Restaurants are short of runners and need a self-driving food delivery robot that carries dishes from kitchen to tables, brings plates back, and shows advertising as it goes. Our buyer leases fleets to restaurant chains and services them on site with one technician, so worn parts must come out quickly.

The robot works indoors among guests, on tiles and wood, with spilled drinks, ramps and door sills. Waiters load it from either side. Anyone must be able to stop it at once, and staff must be able to push it away when it is dead. It parks itself at the buyer's existing 24 V, 4 A docks, whose two sprung fingers lie on the centreline, 117 and 137 mm above the floor. ISO 13482 and ISO 13850 apply.

The maker is a mid-sized equipment firm with moulding, machining, welding, sheet-metal and electronics assembly, and suppliers for castings, forgings, extrusions, rubber, springs and finishing.

| Need | Target or limit |
|---|---|
| Volume | 1,000 a year |
| Works cost | 1,900 US dollars |
| Payload | 10 kg on any level, 40 kg in all |
| Each level | serving tray 350 × 350 mm, glasses 140 mm tall |
| Level heights | 300 to 1,100 mm |
| Length × width × height | 650 × 550 × 1,400 mm at most |
| Turning round | in a 750 mm aisle |
| Mass, empty | 70 kg at most |
| Speed | 1 m/s |
| Ramps, sills | 5°, 10 mm |
| Emergency stop, level floor | within 0.7 m; holds on the ramp |
| Push at the top | 150 N without damage |
| Shift | 8 h on one charge, driving a third of the time |
| Docking error | 35 mm to either side |
| Advertising picture | 340 mm diagonal or more |
| Spill of 0.5 litre | stays off the electrics |
| Drive wheel change | upper body stays on |

---

**1. What the ramp and the crowd ask for**

At the limits the robot weighs 70 + 40 = 110 kg. On 5° the slope takes 110 × 9.81 × sin 5° = 94 N. With 2 % rolling resistance (22 N) and 0.3 m/s² of acceleration (33 N), the drive must push 149 N. The other hard case is 150 N against the top of a tall, narrow machine.

**2. Turning in 750 mm**

Two drive wheels sit on the middle cross-axis and steer by their speed difference. The farthest point, a corner of the head, is 323 mm from the centre, so the robot sweeps 646 mm. A steered front wheel would turn the same body about an axle near the rear castors, 190 mm behind the middle, and sweep about 1 m.

**3. Keeping grip over sills**

Six wheels on a rigid chassis would hang the drive wheels in the air on a sill. Drive wheels pressed down by springs alone would need about 150 N each at 0.5 friction, together half the weight of the empty robot.

Each drive wheel therefore shares a rocker with a front castor. The pivot lies 95 mm ahead of the axle, and grip grows with payload. The tyres carry about a third of the weight, but only 65 / 160 × 220 / 315 = 28 % with the castors trailing on the way forward, an estimate to be tested. At 110 kg that is 306 N, so the ramp needs 149 / 306 = 0.49 friction, and somewhat more as weight shifts to the rear castors.

The rocker swings 4.6° each way, or 190 × sin 4.6° = 15 mm between axle and castor swivel. Two opposed springs centre its tail, rubber buffers end the travel and an oil damper checks it. The rear castors stay fixed to a folded beam, which is cheaper but harsher.

**4. Drive and brakes in the wheel**

- Torque: 149 N × 0.085 m / 2 = 6.3 N m a wheel for short times. A bought 6.5 inch hub motor gives 5 N m rated and 13 N m peak, at 112 rpm for 1 m/s.
- It needs no reducer, and brings encoder, bearings and brake in one unit. A motor with gearbox and separate brake would add parts and assembly time against the cost aim.
- Bearings: two 6003 in each wheel carry about 180 N, far under their 6 kN rating.
- Structure: flats on the axle lie in a slot in the aluminium arm. Under it 16.5 × 39.5 mm remains, so 13 N m gives 13,000 / 1,792 = 7 MPa.
- Each wheel has a spring-applied 5 N m brake. Together they hold 2 × 5 / 0.085 = 118 N against the ramp's 94 N.

The stop button cuts the drives and the brakes' supply through relays, without software. A keyed red handle at the rear pulls both brakes free by cable, so a dead robot can be pushed.

Down a 5° ramp the brakes have only 118 − 94 = 24 N left to stop with, and from 1 m/s the robot would run on for 110 × 1² / (2 × 24) = 2.3 m. So the navigation computer, with the ramps marked in its map, still has to be programmed to slow it to 0.5 m/s before it goes down one and hold it there, for 110 × 0.5² / (2 × 24) = 0.57 m plus the brakes' closing time. Slowing only once the inertial unit senses the slope would take 110 × (1² − 0.5²) / (2 × 24) = 1.7 m, as the motors brake with 5 N m each at most.

**5. Open sides for the waiter**

At 10 kg a level, 40 kg means four trays. They stand at 348, 554, 760 and 966 mm. Hung from one rear column, each would load its bracket with 100 N × 0.236 m = 24 N m. Between two columns, a bracket with the whole 100 N over its screws sees 100 × 35 = 3,500 N mm, about 18 MPa. Both sides stay open.

Each column is a welded frame of two 40 × 20 × 1.5 mm steel tubes. If the front frame alone takes the 150 N push:

- tubes: 150 × 917 mm over 2 × 1,098 mm³ gives 63 MPa
- head bracket above the tubes: 150 × 157 over 240 mm³ gives 98 MPa
- foot plate beside its screws: about 143 MPa

Mild steel yields at 235 MPa.

**6. A base without castings**

A cast base would need tooling and machining. Instead, a 5 mm steel bottom plate, a 4 mm steel top plate and an 8 mm aluminium deck are laser-cut and joined by 16 turned hexagon posts. The battery lies low in the middle and leaves through a hatch below.

The laser scanner looks out of a slot between base and shoulder. One depth camera looks ahead, and another in the head's chin watches the floor. A contact strip round the skirt's front stops the drives.

**7. Spills run through, not in**

The well under the lowest tray is a moulded liner whose floor falls 1 in 50 to a spout. A stainless pipe takes the liquid through the base to the floor. Other openings have raised lips, and the column covers end in aprons that drip past those lips.

**8. Covers at a thousand a year**

The covers are injection-moulded ABS. Thermoforming has cheaper tools, but could not form the screw bosses, locating pins and laps in one piece. Most walls are 3 mm, with 3.5 mm in the long front shell so that it fills. Flat windows and panels are laser-cut. One swing arm and one castor arm pattern serve both sides.

**9. Eight hours, and leads that part**

A mean draw of 60 W for 8 h takes 480 Wh, and a 24 V, 20 Ah pack of seven cells in series holds 518 Wh. Motor driver, computers, screens, scanner, cameras and castors are bought.

Motor leads loop to the rockers and enter along the axles. All five leads to the upper body part in a floating connector at the deck. Each tray has its own plug.

**Building it**

1. Fit driver, computer and battery holder to the bottom plate; build the rear panel.
2. Mount the rockers with their front castors, springs and hub wheels.
3. Add posts, rear beam with its castors, rear panel, base loom and top plate; screw on the dampers' upper ends and push in the drain pipe.
4. Fit skirt, cap, front band and fascia.
5. Bolt on the deck and both frames, then fit liner, column shells and covers.
6. Plug in and screw down the trays; fit head, battery and rear band.

**Servicing it**

- Two screws behind the fascia free the front band, and two beside the rear panel free the rear one. With both off and the skirt let down, a wheel slides out sideways.
- Six deck screws under the lowest tray free the upper body. Its mass is to be worked out, as one technician must lift it.

**Check against the brief**

| Target | Verdict |
|---|---|
| Volume | the processes suit 1,000 a year; the maker's hours are to be worked out |
| Cost | not costed, which must be done before release; hub motors, laser-cut plates and shared left and right parts serve it |
| Payload | met by calculation with the load central: four trays of 10 kg, brackets at 18 MPa; 10 kg at a tray's side edge to be tested |
| Each level | met: floor about 400 × 424 mm; 177 mm clear, 162 mm at the lead's plug by the front column, 166 mm under the neck at a centred tray's front edge |
| Level heights | met: 348 to 966 mm |
| Size | met: 580 × 495 × 1,268 mm |
| Aisle | met: 646 mm |
| Mass | 58 kg specified; to be weighed |
| Speed, ramp | torque met with 6.3 of 13 N m, but only 0.5 m/s downhill; grip at 0.49 and more to be tested, and the pivot must move nearer the axle if it slips |
| Sill | 15 mm of travel, but missed from a standstill: on a square edge the front castors need about 447 × 0.93 = 416 N, and the motors push with 2 × 13 / 0.085 = 306 N at most, of which the tyres at 0.5 friction pass on only about half; larger castors or a run-up are to be worked out, then to be tested |
| Emergency stop | 110 / (2 × 118) = 0.47 m plus the brakes' closing time; to be tested. On 5° the brakes hold 118 N against 94 N; the tyres' grip is to be tested |
| Push | missed: the steel frame holds, with about 155 MPa in the foot for a push at the very top, but the robot can tip before 150 N; plastic head to be tested |
| Shift | 8 % in hand with a new battery and the estimated 60 W; to be tested. Aged below 93 % it misses the 8 h, so a larger pack must be found |
| Docking | error met: flat contact 40 mm to either side. Whether the docks give the 29.4 V of seven full cells, plus the diode's drop, is to be asked of the buyer; if not, the base needs a step-up charger |
| Picture | met: 384 mm |
| Spill | to be tested |
| Wheel change | the wheel's way out is open with the upper body on; reach to the axle clamp's screws under the top plate to be tested |
| Standards | missed: no contact strip guards the head, the stop button still needs a yellow ground, and the robot can tip; the rest to be tested |

Weak spots that must change:

- The head stands 28 mm ahead of the contact strip, so only the inertial unit and motor current sense a knock there. A second contact strip along the head's lower front edge must stop the drives too. The wall there faces 58° down, so a flat 3 mm strip would stand only 3 × cos 58° = 1.6 mm ahead of the head and be struck on its edge. A profile that answers a push from straight ahead, its lead down the column and free poles for it in the deck connector are still to be worked out, together with the lower top.
- Pushed backward at the head, the empty robot can tip at about 569 × 160 / 1,188 = 77 N with its rear castors turned inward, and the fully loaded one at about 129 N. The base needs ballast up to 70 kg, or 687 N, and a longer, wider stance, and the top must come below 687 × 227 / 150 = 1,040 mm, since castors that swing 68 mm out and 30 mm in leave at most 325 − 68 − 30 = 227 mm from the middle to the tipping line in a length of 650 mm; how far below is still to be worked out for the rockers' nod and a push from the side.

The model that follows has neither change yet, and both hold up its release. Then the push, with the rockers' 4.6° of forward nod, the room over sills, knocks on the head and the downhill stop are to be tested.

Trade-offs I accept:

- Driving without a pause, the battery lasts under 7 h.
- The hub motors have only their bearing seals against water. This one stays open: the brake's disc is bare too, so a splash guard is to be worked out and tried in spilled drinks.

design.py (build123d, millimetres) builds the pieces and their assembly, and ends with product, the parts list, where each made piece names the folder of its shop programs. Part 1 of 4:

FILE: design.py
import functools
import math

from build123d import *


# ---- All mouldings. The front of the robot is -y, its left side +x.
WALL, COLUMN_WALL = 3, 3.5  # the long front shell needs the thicker wall to fill
SEAM, WIDE_SEAM = 0.4, 0.8  # gap between two covers; where one is fixed to the deck and the other to a frame
DRAFT = 1.5
BOSS_D, PILOT_D = 8, 3.3  # bosses for 4.2 mm tapping screws
SMALL_BOSS_D, SMALL_PILOT_D = 6, 2.3  # for 2.9 mm tapping screws
WELL_D = 10  # room for a screw's head
CLEAR = {3: 3.4, 4: 4.5, 5: 5.5, 6: 6.6, 8: 9}  # clearance holes
COVER_HOLE = 5.2  # for M4 in the large mouldings, whose shrinkage scatters
TAPE = 0.1  # adhesive tape under a lens
PITCH = {3: 0.5, 4: 0.7, 5: 0.8, 6: 1, 8: 1.25}

# ---- Plan of base and shoulder: corner arcs about these centres, joined by bows. One radius names each outline.
CORNER_X, CORNER_Y, END_BOW, SIDE_BOW = 138, 162, 6, 3

# ---- Base covers
SKIRT_ROWS = [(22, 98), (26, 102), (36, 104), (68, 105), (74, 103)]  # height, radius
SKIRT_INSIDE = [(25, 98.5), (36, 101), (74, 101.5)]
SKIRT_FLANGE_R, SKIRT_SCALLOP = 84, 136  # the flange is cut back round each castor
SKIRT_SCREWS = [(230, 90), (76, 256)]  # in each quarter
BUMPER_Z, BUMPER_T, BUMPER_END, BUMPER_LEAD = (38, 58), 3, -200, (-18, 5)  # contact strip round the skirt's front; its lead's hole: x, diameter
BAND_Z, BAND_R, BAND_LEAN = 74.5, 101, 0.1
BAND_TOP, CAP_TOP, CAP_R = 191, 214, 76
BAND_LAP, BAND_PLAY = 6, 0.2  # the band's two parts meet over the wheels, where the rear one slips inside the front one
FASCIA_Z, FASCIA_Y, FASCIA_RISE, FASCIA_ROUND = 128, -238, 46, 28
CAP_SIDE_SCREW, CAP_END_SCREW, FASCIA_SCREW = (200, 140), (95, 226), (95, -217)  # in each quarter; on each side
FASCIA_LIP, FASCIA_SPACER = (396, 6, 2), 20  # the fascia parts from the cap at the scanner, slips a lip under it (width, depth, room at each end), and stands on two spacers
ISLAND_W, ISLAND_Y, ISLAND_R = 300, (-112, 216), 70  # hides posts and loom in the scanner slot
SCOOP_Y, SCOOP_Z, SCOOP_LEAN, SCOOP_W, SCOOP_ROUND = -263, 157, 27, (96, 172), (30, 14)
EYE_UP, EYE_W, EYE_H, PANE_T = 34, 74, 26, 1.5  # the camera's window, up the scoop
HOOD_W, HOOD_RISE, HOOD_TILT = 2, 1.6, 8  # the hood over it
EYE_RING, EYE_RING_W, EYE_BULGE = (66, 18), 2.5, 21
SONAR_Z, SONAR_D = 143, 12
LAMP_X, LAMP_Z, LAMP_W, LAMP_H = 130, 150, 78, 11
LAMP_POSTS, LAMP_BACK, LAMP_CARRIER = 88, -233, (100, 12, 2.5)  # behind each lens: posts apart, their ends, the LED carrier
TRIM = [(-101, 145), (-88, 161), (-10, 161), (10, 166), (200, 166), (200, 142), (8, 142), (-4, 137), (-24, 145)]  # y, z
TRIM_T = 1.5
PORT_W, PORT_TOP = 130, 164  # notch for the rear panel

# ---- Shoulder and columns
SHOULDER_Z, SHOULDER_R, SHOULDER_SEAM, CREASE_R = 253, 89, 146, 8
RIM = dict(cx=149, cy=164, front=0, rear=0)  # where white meets black
RIM_R = 63
RIM_Y = RIM["cy"] + RIM_R
FLARE_X = 275  # both columns sweep out into the shoulder about this line
FRONT, REAR = -1, 1
FLARE_Z = {FRONT: 412, REAR: 456}
FLANK = {FRONT: (97.5, 214, 40, 34), REAR: (70, 232, 26, 55)}  # white side of a column: centre x, y, radius, bevel
COVER_Y = {FRONT: 202, REAR: 220}  # black faces toward the trays
COVER_W = {FRONT: 135, REAR: 95}
COVER_ROUND = {FRONT: 12, REAR: 5}
COVER_LEAN = 8
REAR_TOP, REAR_ROUND = 1113, 60
REAR_SCREW_X, REAR_SCREW_Z = 61, 1087
NECK_SCREW = (-219, 1110)  # two screws hold the front cover's top: y, z
COVER_PIN_D, COVER_PIN, COVER_PIN_Z = 4, (128.8, -221), (480, 650, 820, 990)  # pins in the front shell locate the cover's edges
NECK_Z, NECK_R, NECK_TILT, NECK_RUN = 1060, 100, 36, 74
ROOF_R, ROOF_TURN, ROOF_RUN = 60, 44, 28
RECESS_Y, RECESS_W, RECESS_Z, RECESS_OPEN, RECESS_RAMP = -242, 196, (386, 1130), 9, (44, 16)
AD_W, AD_H, AD_R, AD_Z = 190, 338, 3, 832  # window for the 15.6 inch panel
SPEAKER_Z, GRILLE_D, GRILLE = 592, 2.4, [(8, 6), (16, 12), (23.5, 16), (31, 20)]  # rings of holes: radius, count
BOW_Z, BOW_T, BOW_KNOT = 1038, 2, (19, 22)
BOW_WING = [(13, -9), (57, -28), (61, 0), (57, 28), (13, 9)]
LINER_TOP, LINER_X, LINER_ROUND = 335, 204, {FRONT: 44, REAR: 70}
LINER_FLOOR, LINER_FALL, DRAIN_AT, SPOUT = 277, 1 / 50, (-72, 122), (10, 15, 13)  # the floor falls to a spout: bore, outside, length
DRAIN_D, DRAIN_WALL, DRAIN_Z, DRAIN_HOLE = 20, 1, (20, 271), 25  # a pipe under the spout leads spills through the base, clear of wheels and electrics
LINER_SCREW, NOTCH_W, NOTCH_DEEP = (165, 90), 172, 52  # the notch passes frame and tray brackets
DUCT_W, DUCT_Y, DUCT_DROP = 70, -45, 1  # covers the loom; its top starts below the notch's lip and falls away from it
KEYWAY_D = 12  # holes in the liner over the deck's screws
LIP_TOP, LIP_T = 291, 2.5  # a lip round every other opening in the liner's floor
APRON_L, APRON_T, APRON_FALL, APRON_SPREAD = 58, WALL, 4, 4  # each cover ends in a slope that drips past the lip of its notch
TAIL_Z = LIP_TOP + 1.5 + APRON_FALL  # the covers' lower edges
STRIP_SCREW = (220, 95)

# ---- Head, in its own frame: the glass at z = 0, y up the screen
HEAD_Y, HEAD_Z = -247.5, 1188
HEAD = dict(cx=97, cy=49, front=4, rear=4, side=7)
HEAD_ROWS = [(0, 46), (-22, 44.5), (-34, 37), (-50, 20)]  # depth, radius
BEZEL_R, BEZEL_T = 43, 2
PANE_ROOM = 1.2  # round the glass of both screens
TOUCH_W, TOUCH_H = 217, 136  # 10.1 inch, 16:10
HEAD_SEAT, HEAD_SCREWS = 51, [(x, y) for x in (-70, 70) for y in (-20, 32)]
HEAD_SLOT_Y, HEAD_SLOT = -20, (76, 18)  # for the loom
NECK_WINDOW = (168, 1133, 1201)  # under the head: width, from, to
SCREEN_T, STRAP_W, STRAP_Z = 5, 30, -16.5  # the touchscreen's panel, and the strap that screws it into the head
TABLET_Y, TABLET_Z, TABLET_HOLES = 32, -30, (92, 64)  # the Android board
CHIN_LENS, CHIN_TILT, CHIN_SCREW = (0, -78, -30.5), 12, (22, -44, -16)  # a camera in the chin looks 66 degrees down, at the metre of floor ahead
CHIN_WINDOW, CHIN_WINDOW_Y = (72, 20), -82.3

# ---- Trays, in their own frame: the floor at z = 0
TRAY_Z = [348 + 206 * k for k in range(4)]
TRAY = dict(cx=157, cy=133, front=1, rear=14, side=7)
TRAY_R, TRAY_WALL, TRAY_RIM, TRAY_SKIRT = 66, 2.5, 4, -10
BOWL_ROWS = [(0, 57), (3, 61.4), (30, 62.2)]  # inside of the rim: height, radius
GUARD_H, GUARD_X, GUARD_Y = 10, 212, (86, 108)  # raised lip over each light
FENCE_H, FENCE_X = 24, (88, 146)  # the rim rises at both columns
LENS_Y, LENS_Z, LENS_FLANGE_Z = (86, 103), 2, -6.5
PAN_ROWS, PAN_SLOT = [(TRAY_SKIRT, 63), (-27, 16)], (8, -122)  # the slot passes the lights' lead: width, end
MAT_R, MAT_T, MAT_RIB, MAT_PITCH, MAT_SLANT = 56, 1.5, (12, 0.6), 28, -40
CARRIER_Z, CARRIER_T, CARRIER_W, CARRIER_Y, CARRIER_END = -16, 3, 260, (-168, 176), 14
BUNG_D, BUNG_L, BUNG_FLANGE, BUNG_GRIP, BUNG_BARB = 12, 7, (15, 1), 0.4, (0.2, 2.5)  # flush plugs close the holes over a tray's screws
TRAY_SCREWS = [(108, 112), (176, 70)]  # in each quarter: through the carrier, and beside it
TRAY_RIBS, RIB_T = ((-25, 25), (-90, -30, 30, 90)), 1.4  # at x, at y

# ---- Frame in the columns
SHEET, BRACKET_T, PLATE_T = 2, 3, 4  # stock thicknesses; each is bent to an inside radius of the same size
TUBE_W, TUBE_D, TUBE_WALL, TUBE_X, TUBE_L, TUBE_PLAY = 40, 20, 1.5, 58, 765, 0.3
FOOT_W, FOOT_T, FOOT_Y, FOOT_SCREWS = 204, 5, (-4, 76), [(x, y) for x in (-92, 92) for y in (12, 62)]  # y from the tubes' outer face
FOOT_DOWEL, FOOT_DOWEL_AT = (5, 12), (92, 37)
TONGUE_W, TONGUE_L, TONGUE_LEG, TONGUE_SCREW = 140, 46, 43, (50, 32)
TONGUE_SOCKET, TONGUE_HOLE, REAR_BOSS = (19, 10.2), 34, (24, 24)  # panel hole of an M8 sensor socket (down, diameter); screws of the front cover (down) and the rear one (x, down)
CLINCH_HOLE = 5.4  # for self-clinching nuts M4
CLIP, CLIP_WALL, CLIP_X, MOTOR_CLIP = (14.6, 12, 10), 1, 30.4, -50  # cable clips: size, wall, x on the tray brackets, y on the battery holder
COUPLER, COUPLER_AT = (15, 10, 16), (-30, -214, 350)  # plug and socket between the looms of base and column
BAR_Z, BAR_H, BAR_SCREW_X = (365, 700, 965), 24, 113
HEAD_BRACKET_W, HEAD_BRACKET_Z, HEAD_BRACKET_TOP = 160, 990, 42
LIGHT_BOARD, LIGHT_BOARD_AT, LIGHT_HOLES = (66, 84), (-231, 450), (56, 74)  # size; y, z; holes apart
SPEAKER_Y, SPEAKER_PITCH = -231, 53
STOP_BACK, STOP_HOLE = 15, 16.2  # stop button: from the end of the roof, and its standard 16 mm panel hole

# ---- Chassis
FLOOR_Z, FLOOR_T, FLOOR_R = 25, 5, 96
FLOOR_TOP = FLOOR_Z + FLOOR_T
TOP_Z, TOP_R, TOP_FRONT = 184, 80, -226
TOP_TOP = TOP_Z + PLATE_T
DECK_Z, DECK_T, DECK_R, DECK_SIDE = 258, 8, 83, (85, 270)  # 2.5 clear of the shells, and wider under the strips: radius, length
DECK_TOP = DECK_Z + DECK_T
POST_AF, POST_TAPS, STUD_L, STUD_RELIEF = 17, {6: (15, 21), 4: (10, 14)}, 14, (4.6, 2)  # by thread: tapped and drilled depth
LONG_POST = (205, 100)  # in each quarter
FORK_POST, BAND_POST, BEAM_POST_X, BUFFER_AT = (86, -116), (62, -245), 60, (132, 45)  # on each side
DECK_POSTS = [(sx * x, y) for x, y in ((80, -88), (116, 168), BUFFER_AT) for sx in (1, -1)]
LOOM_Y, LOOM_D = -78, 30  # the loom's hole through the top plate
DRAWER, DRAWER_FLANGE, DRAWER_SCREW, DRAWER_SPACER = (42, 12), (68, 18, 3), 28, 40  # the loom parts at the deck: a plug in it drops into a floating socket
DRAWER_TAIL, DRAWER_RISE, DRAWER_REACH, DRAWER_HOOD = 14, 18, 8, 14  # the socket under and over its flange; the plug in the socket, and over the deck
CASTOR_AT, CASTOR_ROOM = (140, 190), {FRONT: 146, REAR: 140}
BEAM_L, BEAM_W, BEAM_H, WELD_NUT_HOLE = 370, 88, 24, 10.5  # the hole centres a weld nut DIN 929, M8
WHEEL_X, WHEEL_D, WHEEL_W, WHEEL_ROOM = 197, 170, 48, (166, 156)  # the bottom plate's notch: from x, length
AXLE_Z, AXLE_D, AXLE_AF, AXLE_END = WHEEL_D / 2, 16, 14, 106
# Each swing arm is a rocker: it shares its pivot's load between drive wheel and front castor, so the tyre's grip grows with the payload.
# Two opposed springs centre its tail, and a damper checks it. Braked with 5 N m a wheel, the body pitches 0.3 degrees at most, even with 10 kg set 60 mm forward on both top trays.
ARM_X, ARM_W, ARM_H, PIVOT_Y, PIVOT_Z = 132, 39.5, 30, -95, 76.5
ARM_NOSE, ARM_SEAT, ARM_HEEL, ARM_TAIL, ARM_TAIL_T = 27, 50, 124, 172, 11  # from the pivot: the castor arm's seat, and the tail between the buffers
ARM_CORNER, ARM_BORE, ARM_CHAMFER, ARM_SLOT_W = 3, 12, 0.5, AXLE_D + 0.1
CLAMP_SCREWS, CLAMP_W, CLAMP_L, CLAMP_T, CLAMP_THREAD = (24, 34), 38, 50, 10, 18
CASTOR_ARM_T, CASTOR_ARM_PAD, CASTOR_ARM_SCREWS = 8, (82, 72), [(x, y) for y in (-15, 39) for x in (-12, 12)]
FORK_W, FORK_L, FORK_H, FORK_FLARE, PIVOT_D = 50, 40, 60, (8, 20), 10  # the flared tips lead the arm in: length, angle
FORK_SCREWS, FORK_DOWEL, FORK_DOWEL_Y, FORK_DOWEL_HOLE = (20, 22), (4, 10), 14, 4.1  # two dowels set each wheel's direction within 0.3 degrees
BUFFER_D, BUFFER_H, BUFFER_STUD = 20, 20, 10
SPRING_D, SPRING_WIRE, SPRING_COILS, SPRING_FREE, SPRING_L = 28, 2.2, 4, 46, 32  # 3.5 N/mm: 49 N as fitted, 10 to 88 N between the buffers
SPRING_POCKET, SPRING_WASHER = (29, 2), (6.4, 30, 1.5)  # its seats: in the tail, and under the buffer that it stands round
DAMPER_FOOT, DAMPER_HEAD, DAMPER_PIN = (70, 67), (118, 166), (6, 10, 5, 9.5)  # its eyes: y, z; their screws ISO 7379: shoulder and thread, each with its length
DAMPER_BLOCK, DAMPER_SCREWS, DAMPER_THREAD, BLOCK_THREAD = (12, 30, 25), 20, 12, 10  # the block hangs under the top plate; tapped depths in arm and block
BATTERY, BATTERY_PLAY, FOAM_GAP, FOAM_T, PAD_R = (140, 190, 82), 1.5, 8.5, 12, 4
BATTERY_SOCKET, XT60, PLUG_GRIP = (78, 86, 34), (8, 16, 16), 0.06  # the socket's mouth looks up; the plug's body; a plug is tight in its socket
HATCH, HATCH_SCREW, HATCH_PAD_X = (220, 200), (103, 64), 52
BATTERY_STRAP = (25, 2)
BATTERY_Z = FLOOR_Z + BATTERY_STRAP[1]
HOLDER_L, HOLDER_FOOT, HOLDER_TAB, HOLDER_SCREW = 146, 24, (60, 24), (88, 50)
POWER_BOARD, POWER_HOLES, STANDOFF_L, BOARD_T = (144, 140), (110, 126), 10, 1.6
BOARD_CORNER, BOARD_HOLE = 3, 3.2
DRIVER, DRIVER_Y, COMPUTER, COMPUTER_Y, UNIT_EAR = (97, 134, 31), -177, (97, 110, 42), 165, 8
SCANNER_Y, SCANNER_Z, SCANNER_HOLES, SCANNER_LEAD, SCANNER_MOUNT, SCANNER_SCREW = -176, 204, 40, 22, (84, 72, 22), (55, -14)
SCANNER_ROOM, SCANNER_COLLAR = 74, 5
CAMERA, CAMERA_BACK, CAMERA_HOLES, CAMERA_SCREW = (68, 22, 20), 25.5, 45, (24, -202)
PANEL_ORIGIN, PANEL_T, PANEL_W, PANEL_Z = (0, 264.5, 70), 2.5, 174, (-8, 104)  # heights on the panel count from its origin
PANEL_SCREWS, PORT_SCREW, PANEL_WINDOW, BAND_SCREW = (114, (16, 70)), (56, 244), (92, 4, 73), (78, 70, 3.8)  # window: width, from, to
SONAR_NOTCH, RELEASE_HOLE = 20, 12.5  # in the panel's bracket
CONTACT_CHAMFER, CONTACT_THREAD = 1.5, 8
CONTACT, CONTACT_Z, CONTACT_HOLES = (84, 10, 14), (46, 66), 56
TERMINAL_SLOT = (18, 8.2)  # in the panel behind each contact, so that its lead's tag is screwed straight on the brass
SWITCH_AT, RELEASE_AT, SOCKET_AT, REAR_SONAR_AT = (30, 22), (-30, 83), (-28, 22), (0, 84)
DRIVER_SOCKETS = {"right motor": (-36, 58), "CAN": (-18, 58), "supply": (18, 58), "left motor": (36, 58), "stop": (-18, 44), "bumper": (0, 44)}
COMPUTER_SOCKETS = {"supply": (-35, -47), "CAN": (-21, -47), "sonar": (-7, -47), "Ethernet": (7, -47), "scanner": (21, -47), "camera": (35, -47), "rear sonar": (-7, -34), "floor camera": (14, -34)}
TABLET_SOCKETS = {"supply": -27, "speaker": -9, "display": 9, "Ethernet": 27}
POWER_PLUGS = {"battery": (42, 64), "socket": (26, 64), "dock": (0, 64), "switch": (-28, 64), "drive": (18, -64), "computer": (-46, 44),
               "stop": (-28, -62), "head": (-12.5, -62), "lights": (1, -62), "left lamp": (42, -62), "right lamp": (-42, -62), "brakes": (65, -62)}
LIGHT_PLUGS = {"supply": (-14, -36), 1: (0, -36), 2: (0, 36), 3: (14, 36), 4: (-14, 36)}


# ================================================================ Outlines and skins
def tan(degrees):
    return math.tan(math.radians(degrees))


def quarters(*spots):
    return [(sx * x, sy * y) for x, y in spots for sx in (1, -1) for sy in (1, -1)]


def both_sides(*spots):
    return [(sx * x, *rest) for x, *rest in spots for sx in (1, -1)]


def plan(r, z=0, cx=CORNER_X, cy=CORNER_Y, front=END_BOW, rear=END_BOW, side=SIDE_BOW):
    """Four corner arcs of radius r, joined by bows that leave them at the given angles."""
    with BuildSketch(Plane.XY.offset(z)) as outline:
        with BuildLine():
            corners = [CenterArc((cx, cy), r, side, 90 - side - rear), CenterArc((-cx, cy), r, 90 + rear, 90 - side - rear),
                       CenterArc((-cx, -cy), r, 180 + side, 90 - side - front), CenterArc((cx, -cy), r, 270 + front, 90 - side - front)]
            for a, b, bow in zip(corners, corners[1:] + corners[:1], (rear, side, front, side)):
                TangentArc(a @ 1, b @ 0, tangent=a % 1) if bow else Line(a @ 1, b @ 0)
        make_face()
    return outline.sketch


def stack(rows, **outline):
    """A solid through plans at (height, radius)."""
    with BuildPart() as solid:
        loft([plan(r, z, **outline) for z, r in rows], ruled=True)
    return solid.part


def block(x, y, z):
    """A box between two limits along each axis."""
    (x0, x1), (y0, y1), (z0, z1) = sorted(x), sorted(y), sorted(z)
    return Solid.make_box(x1 - x0, y1 - y0, z1 - z0, Plane((x0, y0, z0)))


def peg(at, way, d, length, draft=0.5):
    """A boss or pin: d across at its seat, widening along way."""
    return Solid.make_cone(d / 2, d / 2 + length * tan(draft), length, Plane(at, z_dir=way)) if draft else Solid.make_cylinder(d / 2, length, Plane(at, z_dir=way))


def pilot(at, way, d, depth):
    """A cored hole for a tapping screw."""
    return peg(at, way, d, depth, -0.55)


FAR = 320  # past every outline
UP, DOWN, FORE, AFT = (0, 0, 1), (0, 0, -1), (0, -1, 0), (0, 1, 0)
ON_END = (Align.CENTER, Align.CENTER, Align.MIN)


def band_r(z):
    return BAND_R - (z - BAND_Z) * BAND_LEAN


def base_skin(inset=0, bottom=BAND_Z):
    return stack([(bottom, band_r(bottom) - inset), (BAND_TOP - inset / 4, band_r(BAND_TOP) - inset), (CAP_TOP - inset, CAP_R - inset / 2)])


def below_fascia(lift=0):
    """All that lies under the line where the white band meets the black cap."""
    with BuildPart() as below:
        with BuildSketch(Plane.YZ):
            with BuildLine():
                edge = FilletPolyline((-FAR, FASCIA_Z + lift), (FASCIA_Y, FASCIA_Z + lift), (FASCIA_Y + FASCIA_RISE, BAND_TOP + lift), (FAR, BAND_TOP + lift), radius=FASCIA_ROUND)
                Polyline(edge @ 1, (FAR, 0), (-FAR, 0), edge @ 0)
            make_face()
        extrude(amount=FAR, both=True)
    return below.part


SCOOP = Plane((0, SCOOP_Y, SCOOP_Z), x_dir=(1, 0, 0), z_dir=(0, -1, tan(SCOOP_LEAN)))


def scoop(grow=0):
    """The sloping hollow in the fascia that the depth camera looks out of."""
    with BuildPart() as hollow:
        for rise, spread in ((-grow, grow / 2), (24, 20 + grow)):
            with BuildSketch(SCOOP.offset(rise)) as floor:
                low, high = SCOOP_W[0] / 2 + spread, SCOOP_W[1] / 2 + spread
                Polygon((-low, -spread), (low, -spread), (high, 80), (-high, 80), align=None)
                for corners, r in zip((0, -1), SCOOP_ROUND):
                    fillet(floor.vertices().group_by(Axis.Y)[corners], r + spread / 2)
        loft(ruled=True)
    return hollow.part


def island(inset=0):
    with BuildPart() as solid:
        for z, taper in ((CAP_TOP - 2 * WALL, 0), (DECK_Z - SEAM - inset, 2)):
            with BuildSketch(Plane.XY.offset(z)):
                with Locations((0, sum(ISLAND_Y) / 2)):
                    RectangleRounded(ISLAND_W - 2 * (inset + taper), ISLAND_Y[1] - ISLAND_Y[0] - 2 * (inset + taper), ISLAND_R - inset - taper)
        loft(ruled=True)
    return solid.part


def beside(end, section, top):
    """What is cut from both sides of a column: its flank runs up, sweeps out at the foot, and on the rear column closes over the top."""
    face = section.faces()[0].moved(Location((0, 0, FLARE_Z[end])))
    with BuildPart() as cut:
        extrude(face, amount=top - FLARE_Z[end], dir=UP)
        revolve(face, Axis((FLARE_X, 0, FLARE_Z[end]), FORE), 90)
        if end == REAR:
            crown = Axis((COVER_W[REAR] - REAR_ROUND, 0, top), FORE)
            face = face.moved(Location((0, 0, top - FLARE_Z[end])))
            revolve(face, crown, 90)
            extrude(face.rotate(crown, 90), amount=crown.position.X, dir=(-1, 0, 0))
        mirror(about=Plane.YZ)
    return cut.part


def flank(end, x, y, r, start, stop):
    """Plan of what lies outside a column's side: an arc and its two tangents; the angles are those of its normal, from +x toward the column's own end."""
    with BuildSketch() as section:
        with BuildLine():
            arc = CenterArc((x, end * y), r, end * start, end * (stop - start))
            first, last = Line(arc @ 0, arc @ 0 - (arc % 0) * 95), Line(arc @ 1, arc @ 1 + (arc % 1) * 50)
            Polyline(first @ 1, (FLARE_X - 15, (first @ 1).Y), (FLARE_X - 15, (last @ 1).Y), last @ 1)
        make_face()
    return section.sketch


def column_top(end):
    return NECK_Z if end == FRONT else REAR_TOP - REAR_ROUND


NECK_AXIS = Axis((0, NECK_R - RIM_Y, NECK_Z), (-1, 0, 0))
NECK_WAY = Vector(UP).rotate(Axis.X, -NECK_TILT)
ROOF_WAY = Vector(UP).rotate(Axis.X, -NECK_TILT - ROOF_TURN)
ROOF_AXIS = Axis(NECK_AXIS.position + Vector(0, ROOF_R - NECK_R, 0).rotate(Axis.X, -NECK_TILT) + NECK_WAY * NECK_RUN, (-1, 0, 0))
ROOF_END = Plane(ROOF_AXIS.position + Vector(0, -ROOF_R, 0).rotate(Axis.X, -NECK_TILT - ROOF_TURN) + ROOF_WAY * ROOF_RUN, x_dir=(1, 0, 0), z_dir=ROOF_WAY)


def neck(face, past=0):
    """A level section of the front column, carried back under the head and on into the roof."""
    with BuildPart() as bent:
        revolve(face, NECK_AXIS, NECK_TILT)
        face = face.rotate(NECK_AXIS, NECK_TILT)
        extrude(face, amount=NECK_RUN, dir=NECK_WAY)
        face = face.translate(NECK_WAY * NECK_RUN)
        revolve(face, ROOF_AXIS, ROOF_TURN)
        extrude(face.rotate(ROOF_AXIS, ROOF_TURN), amount=ROOF_RUN + past, dir=ROOF_WAY)
    return bent.part


def behind_rim(shift=0):
    """All that lies behind the front column's white rim, moved back by shift, seen from the side."""
    side = lambda p: (p.Y, p.Z)
    with BuildPart() as space:
        with BuildSketch(Plane.YZ):
            with BuildLine():
                low = CenterArc(side(NECK_AXIS.position), NECK_R - shift, 180, -NECK_TILT)
                high = CenterArc(side(ROOF_AXIS.position), ROOF_R - shift, 180 - NECK_TILT, -ROOF_TURN)
                Line(low @ 1, high @ 0)
                tip = high @ 1 + (high % 1) * ROOF_RUN
                over = tip + (high % 1).rotate(Axis.Z, 90) * 120
                Polyline(high @ 1, tip, over, (0, over.Y), (0, FLARE_Z[FRONT] - 30), (shift - RIM_Y, FLARE_Z[FRONT] - 30), low @ 0)
            make_face()
        extrude(amount=FAR, both=True)
    return space.part


@functools.cache
def white_skin(end, inset=0):
    """A column with its end of the shoulder, solid. With an inset it is the room inside, open below and at the seam."""
    x, y, r, bevel = FLANK[end]
    top, past = column_top(end), 30 * (inset > 1)
    with BuildPart() as skin:
        extrude(plan(SHOULDER_R - inset, SHOULDER_Z - past), amount=top - SHOULDER_Z + past + (REAR_ROUND + 10) * (end == REAR))
        add(block((-FAR, FAR), (end * (SHOULDER_SEAM - past / 6), end * FAR), (0, 1400)), mode=Mode.INTERSECT)
        wall = skin.faces().filter_by(GeomType.PLANE, reverse=True)
        add(beside(end, flank(end, x, y, r - inset, 1, bevel), top), mode=Mode.SUBTRACT)
        on_wall = lambda e: all(min(f.distance_to(e @ t) for f in wall) < 1e-3 for t in (0.3, 0.7))
        level = lambda e: e.bounding_box().size.Z < 1e-3 and e.center().Z < REAR_TOP - REAR_ROUND + 10
        creases = [e for e in skin.edges() if on_wall(e) and not level(e) and e.bounding_box().min.Z > SHOULDER_Z + 1]
        fillet(creases, CREASE_R - inset)
        if end == FRONT:
            add(block((-FAR, FAR), (-175, 0), (FLARE_Z[end], 1400)), mode=Mode.SUBTRACT)
            add(neck(skin.faces().sort_by(Axis.Z)[-1], past / 6))
    return skin.part


def recess(grow=0):
    """The long shallow hollow in the front column."""
    with BuildPart() as hollow:
        for y, wide, low, high, r in ((RECESS_Y + grow, grow / 2, grow / 4, grow / 2, 12), (RECESS_Y - 18 + grow, RECESS_OPEN + grow / 2, RECESS_RAMP[0] + grow / 4, RECESS_RAMP[1] + grow / 2, 26)):
            with BuildSketch(Plane.XZ.offset(-y)):
                with Locations((0, (sum(RECESS_Z) - low + high) / 2)):
                    RectangleRounded(RECESS_W + 2 * wide, RECESS_Z[1] - RECESS_Z[0] + low + high, r)
        loft(ruled=True)
        extrude(hollow.faces().sort_by(Axis.Y)[0], amount=10)
    return hollow.part


def opening(end):
    """The space for the black covers and the trays, inside the white rim."""
    with BuildPart() as space:
        extrude(plan(RIM_R, SHOULDER_Z - 40, **RIM), amount=NECK_Z - SHOULDER_Z + 40 + 140 * (end == REAR))
        if end == FRONT:
            add(behind_rim())
    return space.part


@functools.cache
def black_skin(end, inset=0):
    """The inner cover of a column, solid. With an inset it is the room inside, open toward the white shell and below."""
    r, top, past = COVER_ROUND[end], column_top(end), 5 * bool(inset)
    y = COVER_Y[end] + r
    x = COVER_W[end] - (RIM_Y - y) * tan(COVER_LEAN) - r / math.cos(math.radians(COVER_LEAN))
    with BuildPart() as skin:
        add(block((-LINER_X, LINER_X), (end * (COVER_Y[end] + inset), end * (RIM_Y - SEAM + past)), (LINER_TOP + SEAM - past, top + 2 * REAR_ROUND * (end == REAR))))
        add(beside(end, flank(end, x, y, r - inset, -COVER_LEAN, -80), top), mode=Mode.SUBTRACT)
        if end == FRONT:
            add(neck(skin.faces().sort_by(Axis.Z)[-1], -inset))
    return skin.part


def troughs(grow=0):
    """The sweep of the shoulder from column to column, on both sides."""
    with BuildPart() as cones:
        for end in (FRONT, REAR):
            with BuildSketch(Plane.XZ.offset(-end * (RIM_Y + 10))):
                with Locations((FLARE_X, FLARE_Z[end] + end * 2)):
                    Circle(FLARE_X - COVER_W[end] + end * 2 - 1 + grow)
        loft(ruled=True)
        mirror(about=Plane.YZ)
    return cones.part


def liner_floor(x, y):
    return LINER_FLOOR + LINER_FALL * (math.dist((x, y), DRAIN_AT) - SPOUT[0] / 2)


def well(grow=0):
    """The hollow under the lowest tray; its floor is a flat funnel."""
    with BuildPart() as hollow:
        for z, inset in ((LINER_FLOOR - 2 * WALL, 2 - grow), (LINER_TOP + 30, -1 - grow)):
            with BuildSketch(Plane.XY.offset(z)) as outline:
                with Locations((0, (COVER_Y[REAR] - COVER_Y[FRONT]) / 2)):
                    Rectangle(2 * (LINER_X - inset), COVER_Y[REAR] + COVER_Y[FRONT] - 2 * inset)
                fillet(outline.vertices().group_by(Axis.Y)[0], LINER_ROUND[FRONT] - inset)
                fillet(outline.vertices().group_by(Axis.Y)[-1], LINER_ROUND[REAR] - inset)
        loft(ruled=True)
        with Locations((*DRAIN_AT, LINER_FLOOR - grow)):
            add(turned((0, 0), (SPOUT[0] / 2, 0), (SPOUT[0] / 2 + 2 * FAR, 2 * FAR * LINER_FALL), (2 * FAR, FAR), (0, FAR)), mode=Mode.INTERSECT)
        fillet(hollow.faces().sort_by(SortBy.AREA)[-2:].sort_by(Axis.Z)[0].edges().filter_by(GeomType.CIRCLE, reverse=True).filter_by(GeomType.LINE, reverse=True), 6 + grow)
    return hollow.part


HEAD_AT = Location((0, HEAD_Y, HEAD_Z), (90 - NECK_TILT, 0, 0))


@functools.cache
def head_skin(inset=0):
    """The head, solid, with its back shaped to the neck."""
    rows = [(z + inset * (k == len(HEAD_ROWS) - 1), r - inset * (1 + (k > 1) / 6) + inset * (k == len(HEAD_ROWS) - 1)) for k, (z, r) in enumerate(HEAD_ROWS)]
    with BuildPart() as skin:
        add(stack(rows, **HEAD))
        add(white_skin(FRONT, -SEAM - inset).moved(HEAD_AT.inverse()), mode=Mode.SUBTRACT)
    return skin.part


def crown(x, r):
    """How far the front or rear bow of the plan of radius r lies from the middle, at x."""
    bow = CORNER_X / math.sin(math.radians(END_BOW))
    return CORNER_Y - bow * math.cos(math.radians(END_BOW)) + math.sqrt((bow + r) ** 2 - x * x)


# ================================================================ Base covers
def skirt_room():
    with BuildPart() as room:
        add(stack(SKIRT_INSIDE))
        with BuildSketch(Plane.XY.offset(SKIRT_ROWS[0][0])):
            add(plan(SKIRT_FLANGE_R))
            with Locations(quarters(CASTOR_AT)):
                Circle(SKIRT_SCALLOP / 2)
            with Locations(quarters(*SKIRT_SCREWS)):
                Circle(COVER_HOLE / 2)
        extrude(amount=WALL)
    return room.part


def skirt_moulding():
    with BuildPart() as skirt:
        add(stack(SKIRT_ROWS))
        add(skirt_room(), mode=Mode.SUBTRACT)
    return skirt.part


BUMPER_HOLE = (BUMPER_LEAD[0], -crown(BUMPER_LEAD[0], SKIRT_ROWS[3][1]), sum(BUMPER_Z) / 2)


def make_skirt():
    with BuildPart() as skirt:
        add(skirt_moulding())
        add(peg(BUMPER_HOLE, AFT, BUMPER_LEAD[1], 2 * WALL, 0), mode=Mode.SUBTRACT)
    return skirt.part


def band_room():
    """The inside of the band, with its tabs and its lands on the rear panel."""
    (x, y), (rear_x, rear_y) = CAP_SIDE_SCREW, CAP_END_SCREW
    with BuildPart() as room:
        add(stack([(z, band_r(z) - WALL) for z in (BAND_Z, BAND_TOP)]))
        with BuildSketch(Plane.XY.offset(TOP_TOP)):  # tabs on the top plate: forks round the cap's wells, open so that each part slides off its own way
            with Locations(quarters((x + 20, y))):
                RectangleRounded(70, 28, 6)
            with Locations(both_sides((rear_x, rear_y + 20))):
                RectangleRounded(28, 60, 6)
            with Locations(quarters((x, y - 10)) + both_sides((rear_x, rear_y - 10))):
                SlotCenterToCenter(20, WELL_D + 5.5, rotation=90, mode=Mode.SUBTRACT)
        extrude(amount=WALL, mode=Mode.SUBTRACT)
        with BuildSketch(Plane.XY.offset(FASCIA_Z - WALL)):  # tabs on two posts back the front
            with Locations(both_sides((BAND_POST[0], BAND_POST[1] - 10))):
                RectangleRounded(24, 36, 6)
            holes(both_sides(BAND_POST), COVER_HOLE)
        extrude(amount=WALL, mode=Mode.SUBTRACT)
        with BuildSketch(PANEL_AT):
            with Locations(both_sides((PORT_W / 2 + 18, 60))):
                Trapezoid(34, 140, 90 + DRAFT)
        extrude(amount=2 * WALL, mode=Mode.SUBTRACT)
    return room.part


def port_notch():
    with BuildPart() as notch:
        with BuildSketch(Plane.XZ.offset(-200)) as outline:
            Polygon((-PORT_W / 2 - 6, BAND_Z - 20), (PORT_W / 2 + 6, BAND_Z - 20), (PORT_W / 2, PORT_TOP), (-PORT_W / 2, PORT_TOP), align=None)
            fillet(outline.vertices().group_by(Axis.Y)[-1], 10)
        extrude(amount=-100)
    return notch.part


def band_skin(inset=0):
    return stack([(z, band_r(z) - inset) for z in (BAND_Z, BAND_TOP)])


def band(end):
    """One part of the white band, with its half of the lap."""
    with BuildPart() as half:
        add(band_skin())
        add(below_fascia(), mode=Mode.INTERSECT)
        add([band_room(), port_notch()], mode=Mode.SUBTRACT)
        add(block((-FAR, FAR), (end * FAR, -SEAM / 2 if end == FRONT else -BAND_LAP), (0, FAR)), mode=Mode.INTERSECT)
        with BuildPart(mode=Mode.SUBTRACT):
            add(block((-FAR, FAR), (-BAND_LAP - SEAM, SEAM / 2), (0, FAR)))
            add(band_skin((WALL + end * BAND_PLAY) / 2), mode=Mode.INTERSECT if end == FRONT else Mode.SUBTRACT)
    return half.part


def make_front_band():
    """Two screws behind the fascia free it. It then slides off forward; with both parts of the band off and the skirt let down, a wheel slides out."""
    return band(FRONT)


def make_rear_band():
    """Two screws beside the rear panel free it. It then slides off backward over the skirt, and bares fuse, computer and dampers."""
    with BuildPart() as rear:
        add(band(REAR))
        with Locations(BAND_SEATS):
            CounterSinkHole(CLEAR[4] / 2, SUNK_HEAD / 2, 2 * WALL, 90)
    return rear.part


def trim_outline():
    with BuildPart() as prism:
        with BuildSketch(Plane.YZ.offset(CORNER_X)) as outline:
            Polygon(*TRIM[::-1], align=None)
            fillet(outline.vertices(), 1.5)
        extrude(amount=120)
    return prism.part


def trim(end):
    """The part of the left trim that is stuck on one part of the band."""
    with BuildPart() as strip:
        add(band_skin(-TRIM_T))
        add(trim_outline(), mode=Mode.INTERSECT)
        add(band_skin(), mode=Mode.SUBTRACT)
        add(block((0, FAR), (end * WIDE_SEAM / 2, end * FAR), (0, FAR)), mode=Mode.INTERSECT)
    return strip.part


def make_left_trim():
    return trim(REAR)


def make_left_front_trim():
    return trim(FRONT)


def mirrored(part):
    with BuildPart() as other:
        mirror(part, about=Plane.YZ)
    return other.part


def make_right_trim():
    return mirrored(make_left_trim())


def make_right_front_trim():
    return mirrored(make_left_front_trim())


def lamp_slot(grow=0, x=LAMP_X, ears=0):
    with BuildPart() as slot:
        with BuildSketch(Plane.XZ.offset(220)):
            with Locations((x, LAMP_Z)):
                SlotOverall(LAMP_W + 2 * (grow + ears), LAMP_H + 2 * grow)
        extrude(amount=FAR - 220)
    return slot.part


def eye():
    """The opening for the camera, straight ahead from its window."""
    window = Plane(SCOOP.from_local_coords((0, EYE_UP, -WALL)), x_dir=(1, 0, 0), z_dir=FORE)
    with BuildPart() as hole:
        for ahead in (-8, 60):
            grow = ahead * tan(DRAFT) - 1
            with BuildSketch(window.offset(ahead)):
                RectangleRounded(EYE_W + 2 * grow, EYE_H * math.cos(math.radians(SCOOP_LEAN)) + 2 * grow, 4 + grow)
        loft(ruled=True)
    return hole.part


def hood():
    """A wedge on the scoop; the camera's opening leaves its brow and two cheeks."""
    middle = SCOOP.shift_origin(SCOOP.from_local_coords((0, EYE_UP, 0)))
    with BuildPart() as wedge:
        for plane, grow in ((middle.offset(-1), 0.5), (Plane(middle.location * Location((0, 0, HOOD_RISE), (HOOD_TILT, 0, 0))), 0)):
            with BuildSketch(plane):
                RectangleRounded(EYE_W + 2 * (HOOD_W + grow), EYE_H + 2 * grow, 2 + grow)
        loft(ruled=True)
    return wedge.part


def sonar_hole():
    return peg((0, -220, SONAR_Z), FORE, SONAR_D + 0.2, FAR - 220, 0)


def cap_wells(end):
    """Where the fascia is screwed on its spacers, and the cap on the top plate."""
    return both_sides((*FASCIA_SCREW, TOP_TOP + FASCIA_SPACER)) if end == FRONT else [(x, y, TOP_TOP) for x, y in quarters(CAP_SIDE_SCREW) + both_sides(CAP_END_SCREW)]


def cap_room(end):
    with BuildPart() as room:
        add([base_skin(WALL), island(WALL)])
        add(scoop(WALL), mode=Mode.SUBTRACT)
        add([peg(at, UP, WELL_D + 4, CAP_TOP - at[2], DRAFT) for at in cap_wells(end)], mode=Mode.SUBTRACT)
    return room.part


def black_top(end):
    """One part of the base's black top, with its screw wells and its half of the lap."""
    (wide, lap, room), rebate = FASCIA_LIP, end == REAR
    half, play = wide / 2 + room * rebate, BAND_PLAY * rebate
    with BuildPart() as top:
        add([base_skin(), island()])
        add(below_fascia(SEAM), mode=Mode.SUBTRACT)
        add([peg(at, UP, WELL_D + 4, WALL + 1, DRAFT) for at in cap_wells(end)])
        add([cap_room(end), scoop()], mode=Mode.SUBTRACT)
        add(peg((0, SCANNER_Y, CAP_TOP + SCANNER_COLLAR), DOWN, SCANNER_ROOM + 5, SCANNER_COLLAR + 1, DRAFT))  # the collar keeps drips out
        add(block((-FAR, FAR), (SCANNER_Y + end * SEAM / 2, end * FAR), (0, FAR)), mode=Mode.INTERSECT)
        add(block((-half, half), (SCANNER_Y - 1, SCANNER_Y + lap + 2 * play), (CAP_TOP - WALL, CAP_TOP - (WALL + BAND_PLAY) / 2 + play)), mode=Mode.SUBTRACT if rebate else Mode.ADD)
        add([peg((0, SCANNER_Y, CAP_TOP - WALL / 2), UP, SCANNER_ROOM, SCANNER_COLLAR + WALL, DRAFT), peg((0, SCANNER_Y, CAP_TOP - WALL), UP, SCANNER_ROOM, WALL / 2, 0)], mode=Mode.SUBTRACT)
        for x, y, z in cap_wells(end):
            add([peg((x, y, z + WALL), UP, WELL_D, CAP_TOP - z, DRAFT), peg((x, y, z), UP, COVER_HOLE, WALL, 0)], mode=Mode.SUBTRACT)
    return top.part


def make_fascia():
    """Two screws in the scanner slot free it. It then slides off forward, and bares scanner, camera and the front band's screws."""
    with BuildPart() as fascia:
        add([black_top(FRONT), hood()])
        add([eye(), lamp_slot(), lamp_slot(x=-LAMP_X), sonar_hole()], mode=Mode.SUBTRACT)
    return fascia.part


def make_cap():
    with BuildPart() as cap:
        add(black_top(REAR))
        with BuildSketch(Plane.XY.offset(CAP_TOP)):  # for posts, drain and loom
            with Locations(DECK_POSTS):
                Circle(POST_AF / 2 + 3.5)
            with Locations(DRAIN_AT):
                Circle(DRAIN_HOLE / 2)
            with Locations((0, LOOM_Y)):
                RectangleRounded(DRAWER[0] + 10, DRAWER[1] + 10, 5)
        extrude(amount=DECK_Z - CAP_TOP, mode=Mode.SUBTRACT)
    return cap.part


def lamp_layer(grow, outer, inner, ears=0):
    """A slice of the lamp's outline between two depths under the fascia's face."""
    with BuildPart() as layer:
        add(band_skin(outer))
        add(lamp_slot(grow, ears=ears), mode=Mode.INTERSECT)
        add(band_skin(inner), mode=Mode.SUBTRACT)
    return layer.part


LAMP_BOSSES = [(LAMP_X + x, LAMP_BACK, LAMP_Z) for x in (-LAMP_POSTS / 2, LAMP_POSTS / 2)]


def make_left_lamp_lens():
    with BuildPart() as lens:
        add([peg(at, FORE, SMALL_BOSS_D, 30) for at in LAMP_BOSSES])  # they hold the LEDs behind the lens, facing it
        add(band_skin(WALL + 1), mode=Mode.INTERSECT)
        add(lamp_layer(3, WALL + TAPE, WALL + 1.5, ears=8))  # flange, taped behind the fascia
        add(lamp_layer(-0.15, 0, WALL + TAPE))
        add([pilot(at, FORE, SMALL_PILOT_D + 0.2, 8.5) for at in LAMP_BOSSES], mode=Mode.SUBTRACT)
    return lens.part


def make_right_lamp_lens():
    return mirrored(make_left_lamp_lens())


def make_lamp_carrier():
    with BuildPart() as carrier:
        with BuildSketch():
            RectangleRounded(*LAMP_CARRIER[:2], 2)
            holes(both_sides((LAMP_POSTS / 2, 0)), CLEAR[3])
        extrude(amount=-LAMP_CARRIER[2])
    return carrier.part


def make_camera_ring():
    with BuildPart() as frame:
        with BuildSketch():
            for inset, mode in ((0, Mode.ADD), (2 * EYE_RING_W, Mode.SUBTRACT)):
                SlotOverall(EYE_RING[0] - inset, EYE_RING[1] - inset, mode=mode)
                Circle((EYE_BULGE - inset) / 2, mode=mode)
        extrude(amount=PANE_T)
    return frame.part


def make_camera_window():  # smoked
    with BuildPart() as pane:
        with BuildSketch():
            RectangleRounded(EYE_W + 2, EYE_H + 2, 4)
        extrude(amount=PANE_T)
    return pane.part


# ================================================================ Shoulder and columns
STOP_AT = Plane(ROOF_END.origin - ROOF_WAY * STOP_BACK, x_dir=(1, 0, 0), z_dir=-ROOF_END.y_dir).offset(crown(0, SHOULDER_R) - RIM_Y)
TUBE_Y = {end: COVER_Y[end] + WALL + BRACKET_T + TUBE_D for end in (FRONT, REAR)}  # outer face of the tubes
BAR_Y = TUBE_Y[FRONT] + BRACKET_T
TONGUE_Z = [z + CARRIER_Z for z in TRAY_Z]
FRONT_BOSSES = [(x, -BAR_Y, z) for z in BAR_Z for x in (-BAR_SCREW_X, BAR_SCREW_X)]
NECK_BOSSES = both_sides((BAR_SCREW_X, *NECK_SCREW))
SPEAKER_BOSSES = [(x, SPEAKER_Y, SPEAKER_Z + z) for x, z in quarters((SPEAKER_PITCH / 2, SPEAKER_PITCH / 2))]
LIGHT_BOSSES = [(x, LIGHT_BOARD_AT[0], LIGHT_BOARD_AT[1] + z) for x, z in quarters((LIGHT_HOLES[0] / 2, LIGHT_HOLES[1] / 2))]
REAR_BOSSES = [(x, TUBE_Y[REAR] - TUBE_D, z - REAR_BOSS[1]) for z in TONGUE_Z for x in (-REAR_BOSS[0], REAR_BOSS[0])]
REAR_TOP_BOSSES = [(x, COVER_Y[REAR] + 14, REAR_SCREW_Z) for x in (-REAR_SCREW_X, REAR_SCREW_X)]


def cover_pins():
    return [peg((x, y, z), FORE, COVER_PIN_D, 22) for x, y in both_sides(COVER_PIN) for z in COVER_PIN_Z]


@functools.cache
def front_shell_room():
    with BuildPart() as room:
        add(white_skin(FRONT, COLUMN_WALL))
        add(recess(COLUMN_WALL), mode=Mode.SUBTRACT)
        add([peg(at, FORE, BOSS_D, 30) for at in FRONT_BOSSES + NECK_BOSSES] + [peg(at, FORE, SMALL_BOSS_D, 12) for at in SPEAKER_BOSSES + LIGHT_BOSSES] + cover_pins(), mode=Mode.SUBTRACT)
        add([pilot(at, FORE, PILOT_D, 19.5) for at in FRONT_BOSSES + NECK_BOSSES] + [pilot(at, FORE, SMALL_PILOT_D, at[1] - RECESS_Y - 1.8) for at in SPEAKER_BOSSES + LIGHT_BOSSES])
    return room.part


def front_shell_moulding():
    with BuildPart() as shell:
        add(white_skin(FRONT))
        add(recess(), mode=Mode.SUBTRACT)
        add(front_shell_room(), mode=Mode.SUBTRACT)
        with BuildPart(mode=Mode.SUBTRACT):
            add(opening(FRONT))
            add(cover_pins(), mode=Mode.SUBTRACT)
        with BuildSketch(Plane.XZ.offset(150)):
            with Locations((0, AD_Z)):
                RectangleRounded(AD_W, AD_H, AD_R)
            with Locations((0, sum(NECK_WINDOW[1:]) / 2)):
                RectangleRounded(NECK_WINDOW[0], NECK_WINDOW[2] - NECK_WINDOW[1], 6)
            with Locations((0, SPEAKER_Z)):
                Circle(GRILLE_D / 2)
                for r, count in GRILLE:
                    with PolarLocations(r, count):
                        Circle(GRILLE_D / 2)
        extrude(amount=120, mode=Mode.SUBTRACT)
    return shell.part


def make_front_shell():
    with BuildPart() as shell:
        add(front_shell_moulding())
        with Locations(STOP_AT):
            Hole(STOP_HOLE / 2, COLUMN_WALL + 1)
    return shell.part


@functools.cache
def rear_shell_room():
    with BuildPart() as room:
        add(white_skin(REAR, WALL))
        add([peg(at, AFT, BOSS_D, 35) for at in REAR_BOSSES + REAR_TOP_BOSSES], mode=Mode.SUBTRACT)
        add([pilot(at, AFT, PILOT_D, crown(at[0], SHOULDER_R - WALL) - at[1] - 1) for at in REAR_BOSSES + REAR_TOP_BOSSES])
    return room.part


def rear_opening():
    with BuildPart() as space:
        add(opening(REAR))
        add([peg(at, AFT, BOSS_D, 35) for at in REAR_BOSSES], mode=Mode.SUBTRACT)
    return space.part


def make_rear_shell():
    with BuildPart() as shell:
        add(white_skin(REAR))
        add([rear_shell_room(), rear_opening()], mode=Mode.SUBTRACT)
    return shell.part


def strip_skin(inset=0):
    """The side of the shoulder between the two shells, solid."""
    x, _, r, _ = FLANK[FRONT]
    with BuildPart() as skin:
        add(stack([(SHOULDER_Z - bool(inset), SHOULDER_R + 0.3 - inset), (SHOULDER_Z + 50, SHOULDER_R - 0.5 - inset)]))
        add(block((LINER_X - 4, FAR), (SEAM - SHOULDER_SEAM - inset, SHOULDER_SEAM - SEAM + inset), (0, 400)), mode=Mode.INTERSECT)
        with BuildSketch(Plane.XZ):
            with Locations((FLARE_X, FLARE_Z[FRONT])):
                Circle(FLARE_X - x - r - 1 + inset)
        extrude(amount=FAR, both=True, mode=Mode.SUBTRACT)
        fillet(skin.edges().filter_by(GeomType.BSPLINE).sort_by(Axis.X)[-1], CREASE_R - inset)
    return skin.part


STRIP_BOSSES = [(STRIP_SCREW[0], y, DECK_TOP) for y in (-STRIP_SCREW[1], STRIP_SCREW[1])]


def strip_room():
    with BuildPart() as room:
        add(strip_skin(WALL))
        add([peg(at, UP, SMALL_BOSS_D, 30) for at in STRIP_BOSSES], mode=Mode.SUBTRACT)
        add([pilot(at, UP, SMALL_PILOT_D, 19) for at in STRIP_BOSSES])
    return room.part

def strip_span():
    """The space between the two shells, with draft at both ends."""
    with BuildPart() as span:
        with BuildSketch(Plane.XY.offset(SHOULDER_Z)):
            Rectangle(2 * FAR, 2 * (SHOULDER_SEAM - WIDE_SEAM))
        extrude(amount=50, taper=0.6)
    return span.part


def make_shoulder_strip():
    with BuildPart() as strip:
        add(strip_skin())
        add([strip_room(), opening(REAR)], mode=Mode.SUBTRACT)
        add(strip_span(), mode=Mode.INTERSECT)
    return strip.part


def apron(end):
    """It widens toward its lower edge, so that nothing runs off its sides."""
    with BuildPart() as slope:
        for out in (-WALL, APRON_L):
            share = (out + WALL) / (APRON_L + WALL)
            with BuildSketch(Plane.XZ.offset(end * (out - COVER_Y[end]))):
                with Locations((0, TAIL_Z - share * APRON_FALL)):
                    Rectangle(NOTCH_W - 2 * WIDE_SEAM - 1 + 2 * APRON_SPREAD * share, APRON_T, align=(Align.CENTER, Align.MIN))
        loft(ruled=True)
    return slope.part


def cover_face(end, cover):
    """Adds the cover's tail and apron in the liner's notch, and cuts the slots for the tray brackets."""
    on = Plane((0, end * COVER_Y[end], 0), x_dir=(-end, 0, 0), z_dir=(0, end, 0))
    with BuildPart() as faced:
        add(cover)
        with BuildSketch(on):
            with Locations((0, TAIL_Z)):
                Rectangle(NOTCH_W - 2 * WIDE_SEAM, LINER_TOP - TAIL_Z + 5, align=(Align.CENTER, Align.MIN))
        extrude(amount=WALL)
        add(apron(end))
        with BuildSketch(on):
            for z in TONGUE_Z:
                with Locations((0, z - BRACKET_T)):
                    RectangleRounded(TONGUE_W + 2, 2 * BRACKET_T + 2, 1)
                if end == REAR:
                    with Locations(both_sides((REAR_BOSS[0], z - REAR_BOSS[1]))):
                        Circle(CLEAR[5] / 2)
                    continue
                with Locations((0, z - TONGUE_SOCKET[0])):
                    Circle(M8_FLANGE / 2 + 1)
                if z > TONGUE_Z[0]:
                    with Locations((0, z - TONGUE_HOLE)):
                        Circle(CLEAR[5] / 2)
        extrude(amount=WALL, mode=Mode.SUBTRACT)
    return faced.part


def roof_end():
    """The wall that closes the end of the roof; it stands inside the white shell."""
    slab = Solid.make_box(2 * FAR, 200, WALL, Plane(ROOF_END.from_local_coords((-FAR, -100, -WALL)), x_dir=(1, 0, 0), z_dir=ROOF_WAY))
    with BuildPart() as wall:
        add(white_skin(FRONT, COLUMN_WALL + 0.8))
        add(slab, mode=Mode.INTERSECT)
        add(behind_rim(4), mode=Mode.SUBTRACT)
    return wall.part


def beyond_rim():
    """Where the shoulder's rim curves in past the foot of the front cover."""
    with BuildPart() as space:
        add(block((-FAR, FAR), (-FAR, -10), (0, FLARE_Z[FRONT])))
        extrude(plan(RIM_R - SEAM, **RIM), amount=FLARE_Z[FRONT], mode=Mode.SUBTRACT)
    return space.part


def make_front_cover():
    with BuildPart() as cover:
        add(black_skin(FRONT))
        add([black_skin(FRONT, WALL), beyond_rim()], mode=Mode.SUBTRACT)
        add(roof_end())
        with BuildPart(mode=Mode.ADD):
            add([peg(at, AFT, WELL_D + 3, 45, DRAFT) for at in NECK_BOSSES])
            add(behind_rim(RIM_Y - COVER_Y[FRONT] - 1), mode=Mode.SUBTRACT)
        add([peg((x, y + WALL, z), AFT, WELL_D - 1, 45, DRAFT) for x, y, z in NECK_BOSSES] + [peg(at, AFT, COVER_HOLE, WALL, 0) for at in NECK_BOSSES], mode=Mode.SUBTRACT)
    return cover_face(FRONT, cover.part)


def rear_cover_wells():
    return [peg((x, y - WALL, z), FORE, WELL_D - 1, y - COVER_Y[REAR], DRAFT) for x, y, z in REAR_TOP_BOSSES]


def make_rear_cover():
    with BuildPart() as cover:
        add(black_skin(REAR))
        add(black_skin(REAR, WALL), mode=Mode.SUBTRACT)
        add([peg(at, FORE, WELL_D + 3, at[1] - COVER_Y[REAR] - 1, DRAFT) for at in REAR_TOP_BOSSES])
        add(rear_cover_wells() + [peg(at, FORE, CLEAR[4], WALL, 0) for at in REAR_TOP_BOSSES], mode=Mode.SUBTRACT)
    return cover_face(REAR, cover.part)


def duct(inset=0):
    with BuildPart() as hump:
        for z, lean in ((LINER_FLOOR - 5, 0), (LIP_TOP - inset, 2)):
            with BuildSketch(Plane.XY.offset(z)):
                with Locations((0, DUCT_Y - 70)):
                    RectangleRounded(DUCT_W - 2 * (inset + lean), 140 - 2 * (inset + lean), 12 - inset - lean)
        loft(ruled=True)
        split(bisect_by=Plane((0, NOTCH_DEEP - COVER_Y[FRONT], LIP_TOP - DUCT_DROP - inset), z_dir=(0, LINER_FALL, 1)), keep=Keep.BOTTOM)
    return hump.part


LINER_WELLS = [(x, y, DECK_TOP) for x, y in quarters(LINER_SCREW)]


def over_liner(grow=0):
    """The air above the liner; grown by the wall, it takes in the liner too."""
    with BuildPart() as air:
        add(well(grow))
        add(duct(grow), mode=Mode.SUBTRACT)
        add(troughs(grow))
        add([peg((x, y, z + WALL - grow), UP, WELL_D + 1.5 * grow, 20, DRAFT) for x, y, z in LINER_WELLS])
    return air.part


def notch_lips():
    """The walls that stand on the liner's floor round its two notches."""
    with BuildPart() as lips:
        for end in (FRONT, REAR):
            for foot, top, mode in ((LIP_T, LIP_T - 0.2, Mode.ADD), (0, 0.2, Mode.SUBTRACT)):
                for z, grow in ((LINER_FLOOR - 1, foot), (LIP_TOP, top)):
                    with BuildSketch(Plane.XY.offset(z)):
                        with Locations((0, end * COVER_Y[end])):
                            RectangleRounded(NOTCH_W + 2 * grow, 2 * (NOTCH_DEEP + grow), 6 + grow)
                loft(ruled=True, mode=mode)
        add(well(WALL / 2), mode=Mode.INTERSECT)
        add(duct(WALL / 2), mode=Mode.SUBTRACT)
    return lips.part


def make_liner():
    with BuildPart() as liner:
        extrude(plan(RIM_R - WIDE_SEAM, DECK_TOP, **RIM), amount=LINER_TOP - DECK_TOP)
        add(over_liner(WALL), mode=Mode.INTERSECT)
        add(over_liner(), mode=Mode.SUBTRACT)
        for x, y in DECK_POSTS:
            add(peg((x, y, LIP_TOP), DOWN, KEYWAY_D + 2 * LIP_T, LIP_TOP - liner_floor(x, y) + 1, DRAFT))
            add([peg((x, y, liner_floor(x, y) - WALL / 2), way, KEYWAY_D, LIP_TOP - LINER_FLOOR + WALL, DRAFT) for way in (UP, DOWN)], mode=Mode.SUBTRACT)
        for x, y, z in LINER_WELLS:
            add(peg((x, y, LIP_TOP), DOWN, WELL_D + 2 * LIP_T, LIP_TOP - liner_floor(x, y) + 1, DRAFT))
            add(peg((x, y, z + WALL), UP, WELL_D, LIP_TOP - z, DRAFT), mode=Mode.SUBTRACT)
        add(peg((*DRAIN_AT, LINER_FLOOR - SPOUT[2]), UP, SPOUT[1], SPOUT[2] - 1, 1))
        add([peg((*DRAIN_AT, LINER_FLOOR - WALL / 2), way, SPOUT[0], SPOUT[2], 1) for way in (UP, DOWN)], mode=Mode.SUBTRACT)
        with BuildSketch(Plane.XY.offset(DECK_TOP)):
            for end in (FRONT, REAR):
                with Locations((0, end * COVER_Y[end])):
                    RectangleRounded(NOTCH_W, 2 * NOTCH_DEEP, 6)
            with Locations(quarters(LINER_SCREW)):
                Circle(CLEAR[5] / 2)
        extrude(amount=LINER_TOP - DECK_TOP, mode=Mode.SUBTRACT)
        add(notch_lips())
    return liner.part


def make_drain_pipe():
    return ring(DRAIN_D - 2 * DRAIN_WALL, DRAIN_D, 0, DRAIN_Z[1] - DRAIN_Z[0])


def make_bow_tie_wing():
    with BuildPart() as wing:
        with BuildSketch() as outline:
            with BuildLine():
                Polyline(BOW_WING[3], BOW_WING[4], BOW_WING[0], BOW_WING[1])
                ThreePointArc(*BOW_WING[1:4])
            make_face()
            fillet(outline.vertices(), 4)
        extrude(amount=BOW_T)
    return wing.part


def make_bow_tie_knot():
    with BuildPart() as knot:
        with BuildSketch():
            RectangleRounded(*BOW_KNOT, 4)
        extrude(amount=BOW_T)
    return knot.part


# ================================================================ Head
TABLET_BOSSES = [(x, TABLET_Y + y, TABLET_Z) for x, y in quarters((TABLET_HOLES[0] / 2, TABLET_HOLES[1] / 2))]
CHIN_BOSSES = both_sides(CHIN_SCREW)
CHIN_AT = Plane(CHIN_LENS, x_dir=(1, 0, 0), z_dir=(0, -1, -tan(CHIN_TILT))).offset(-CAMERA[2])  # the floor camera's back
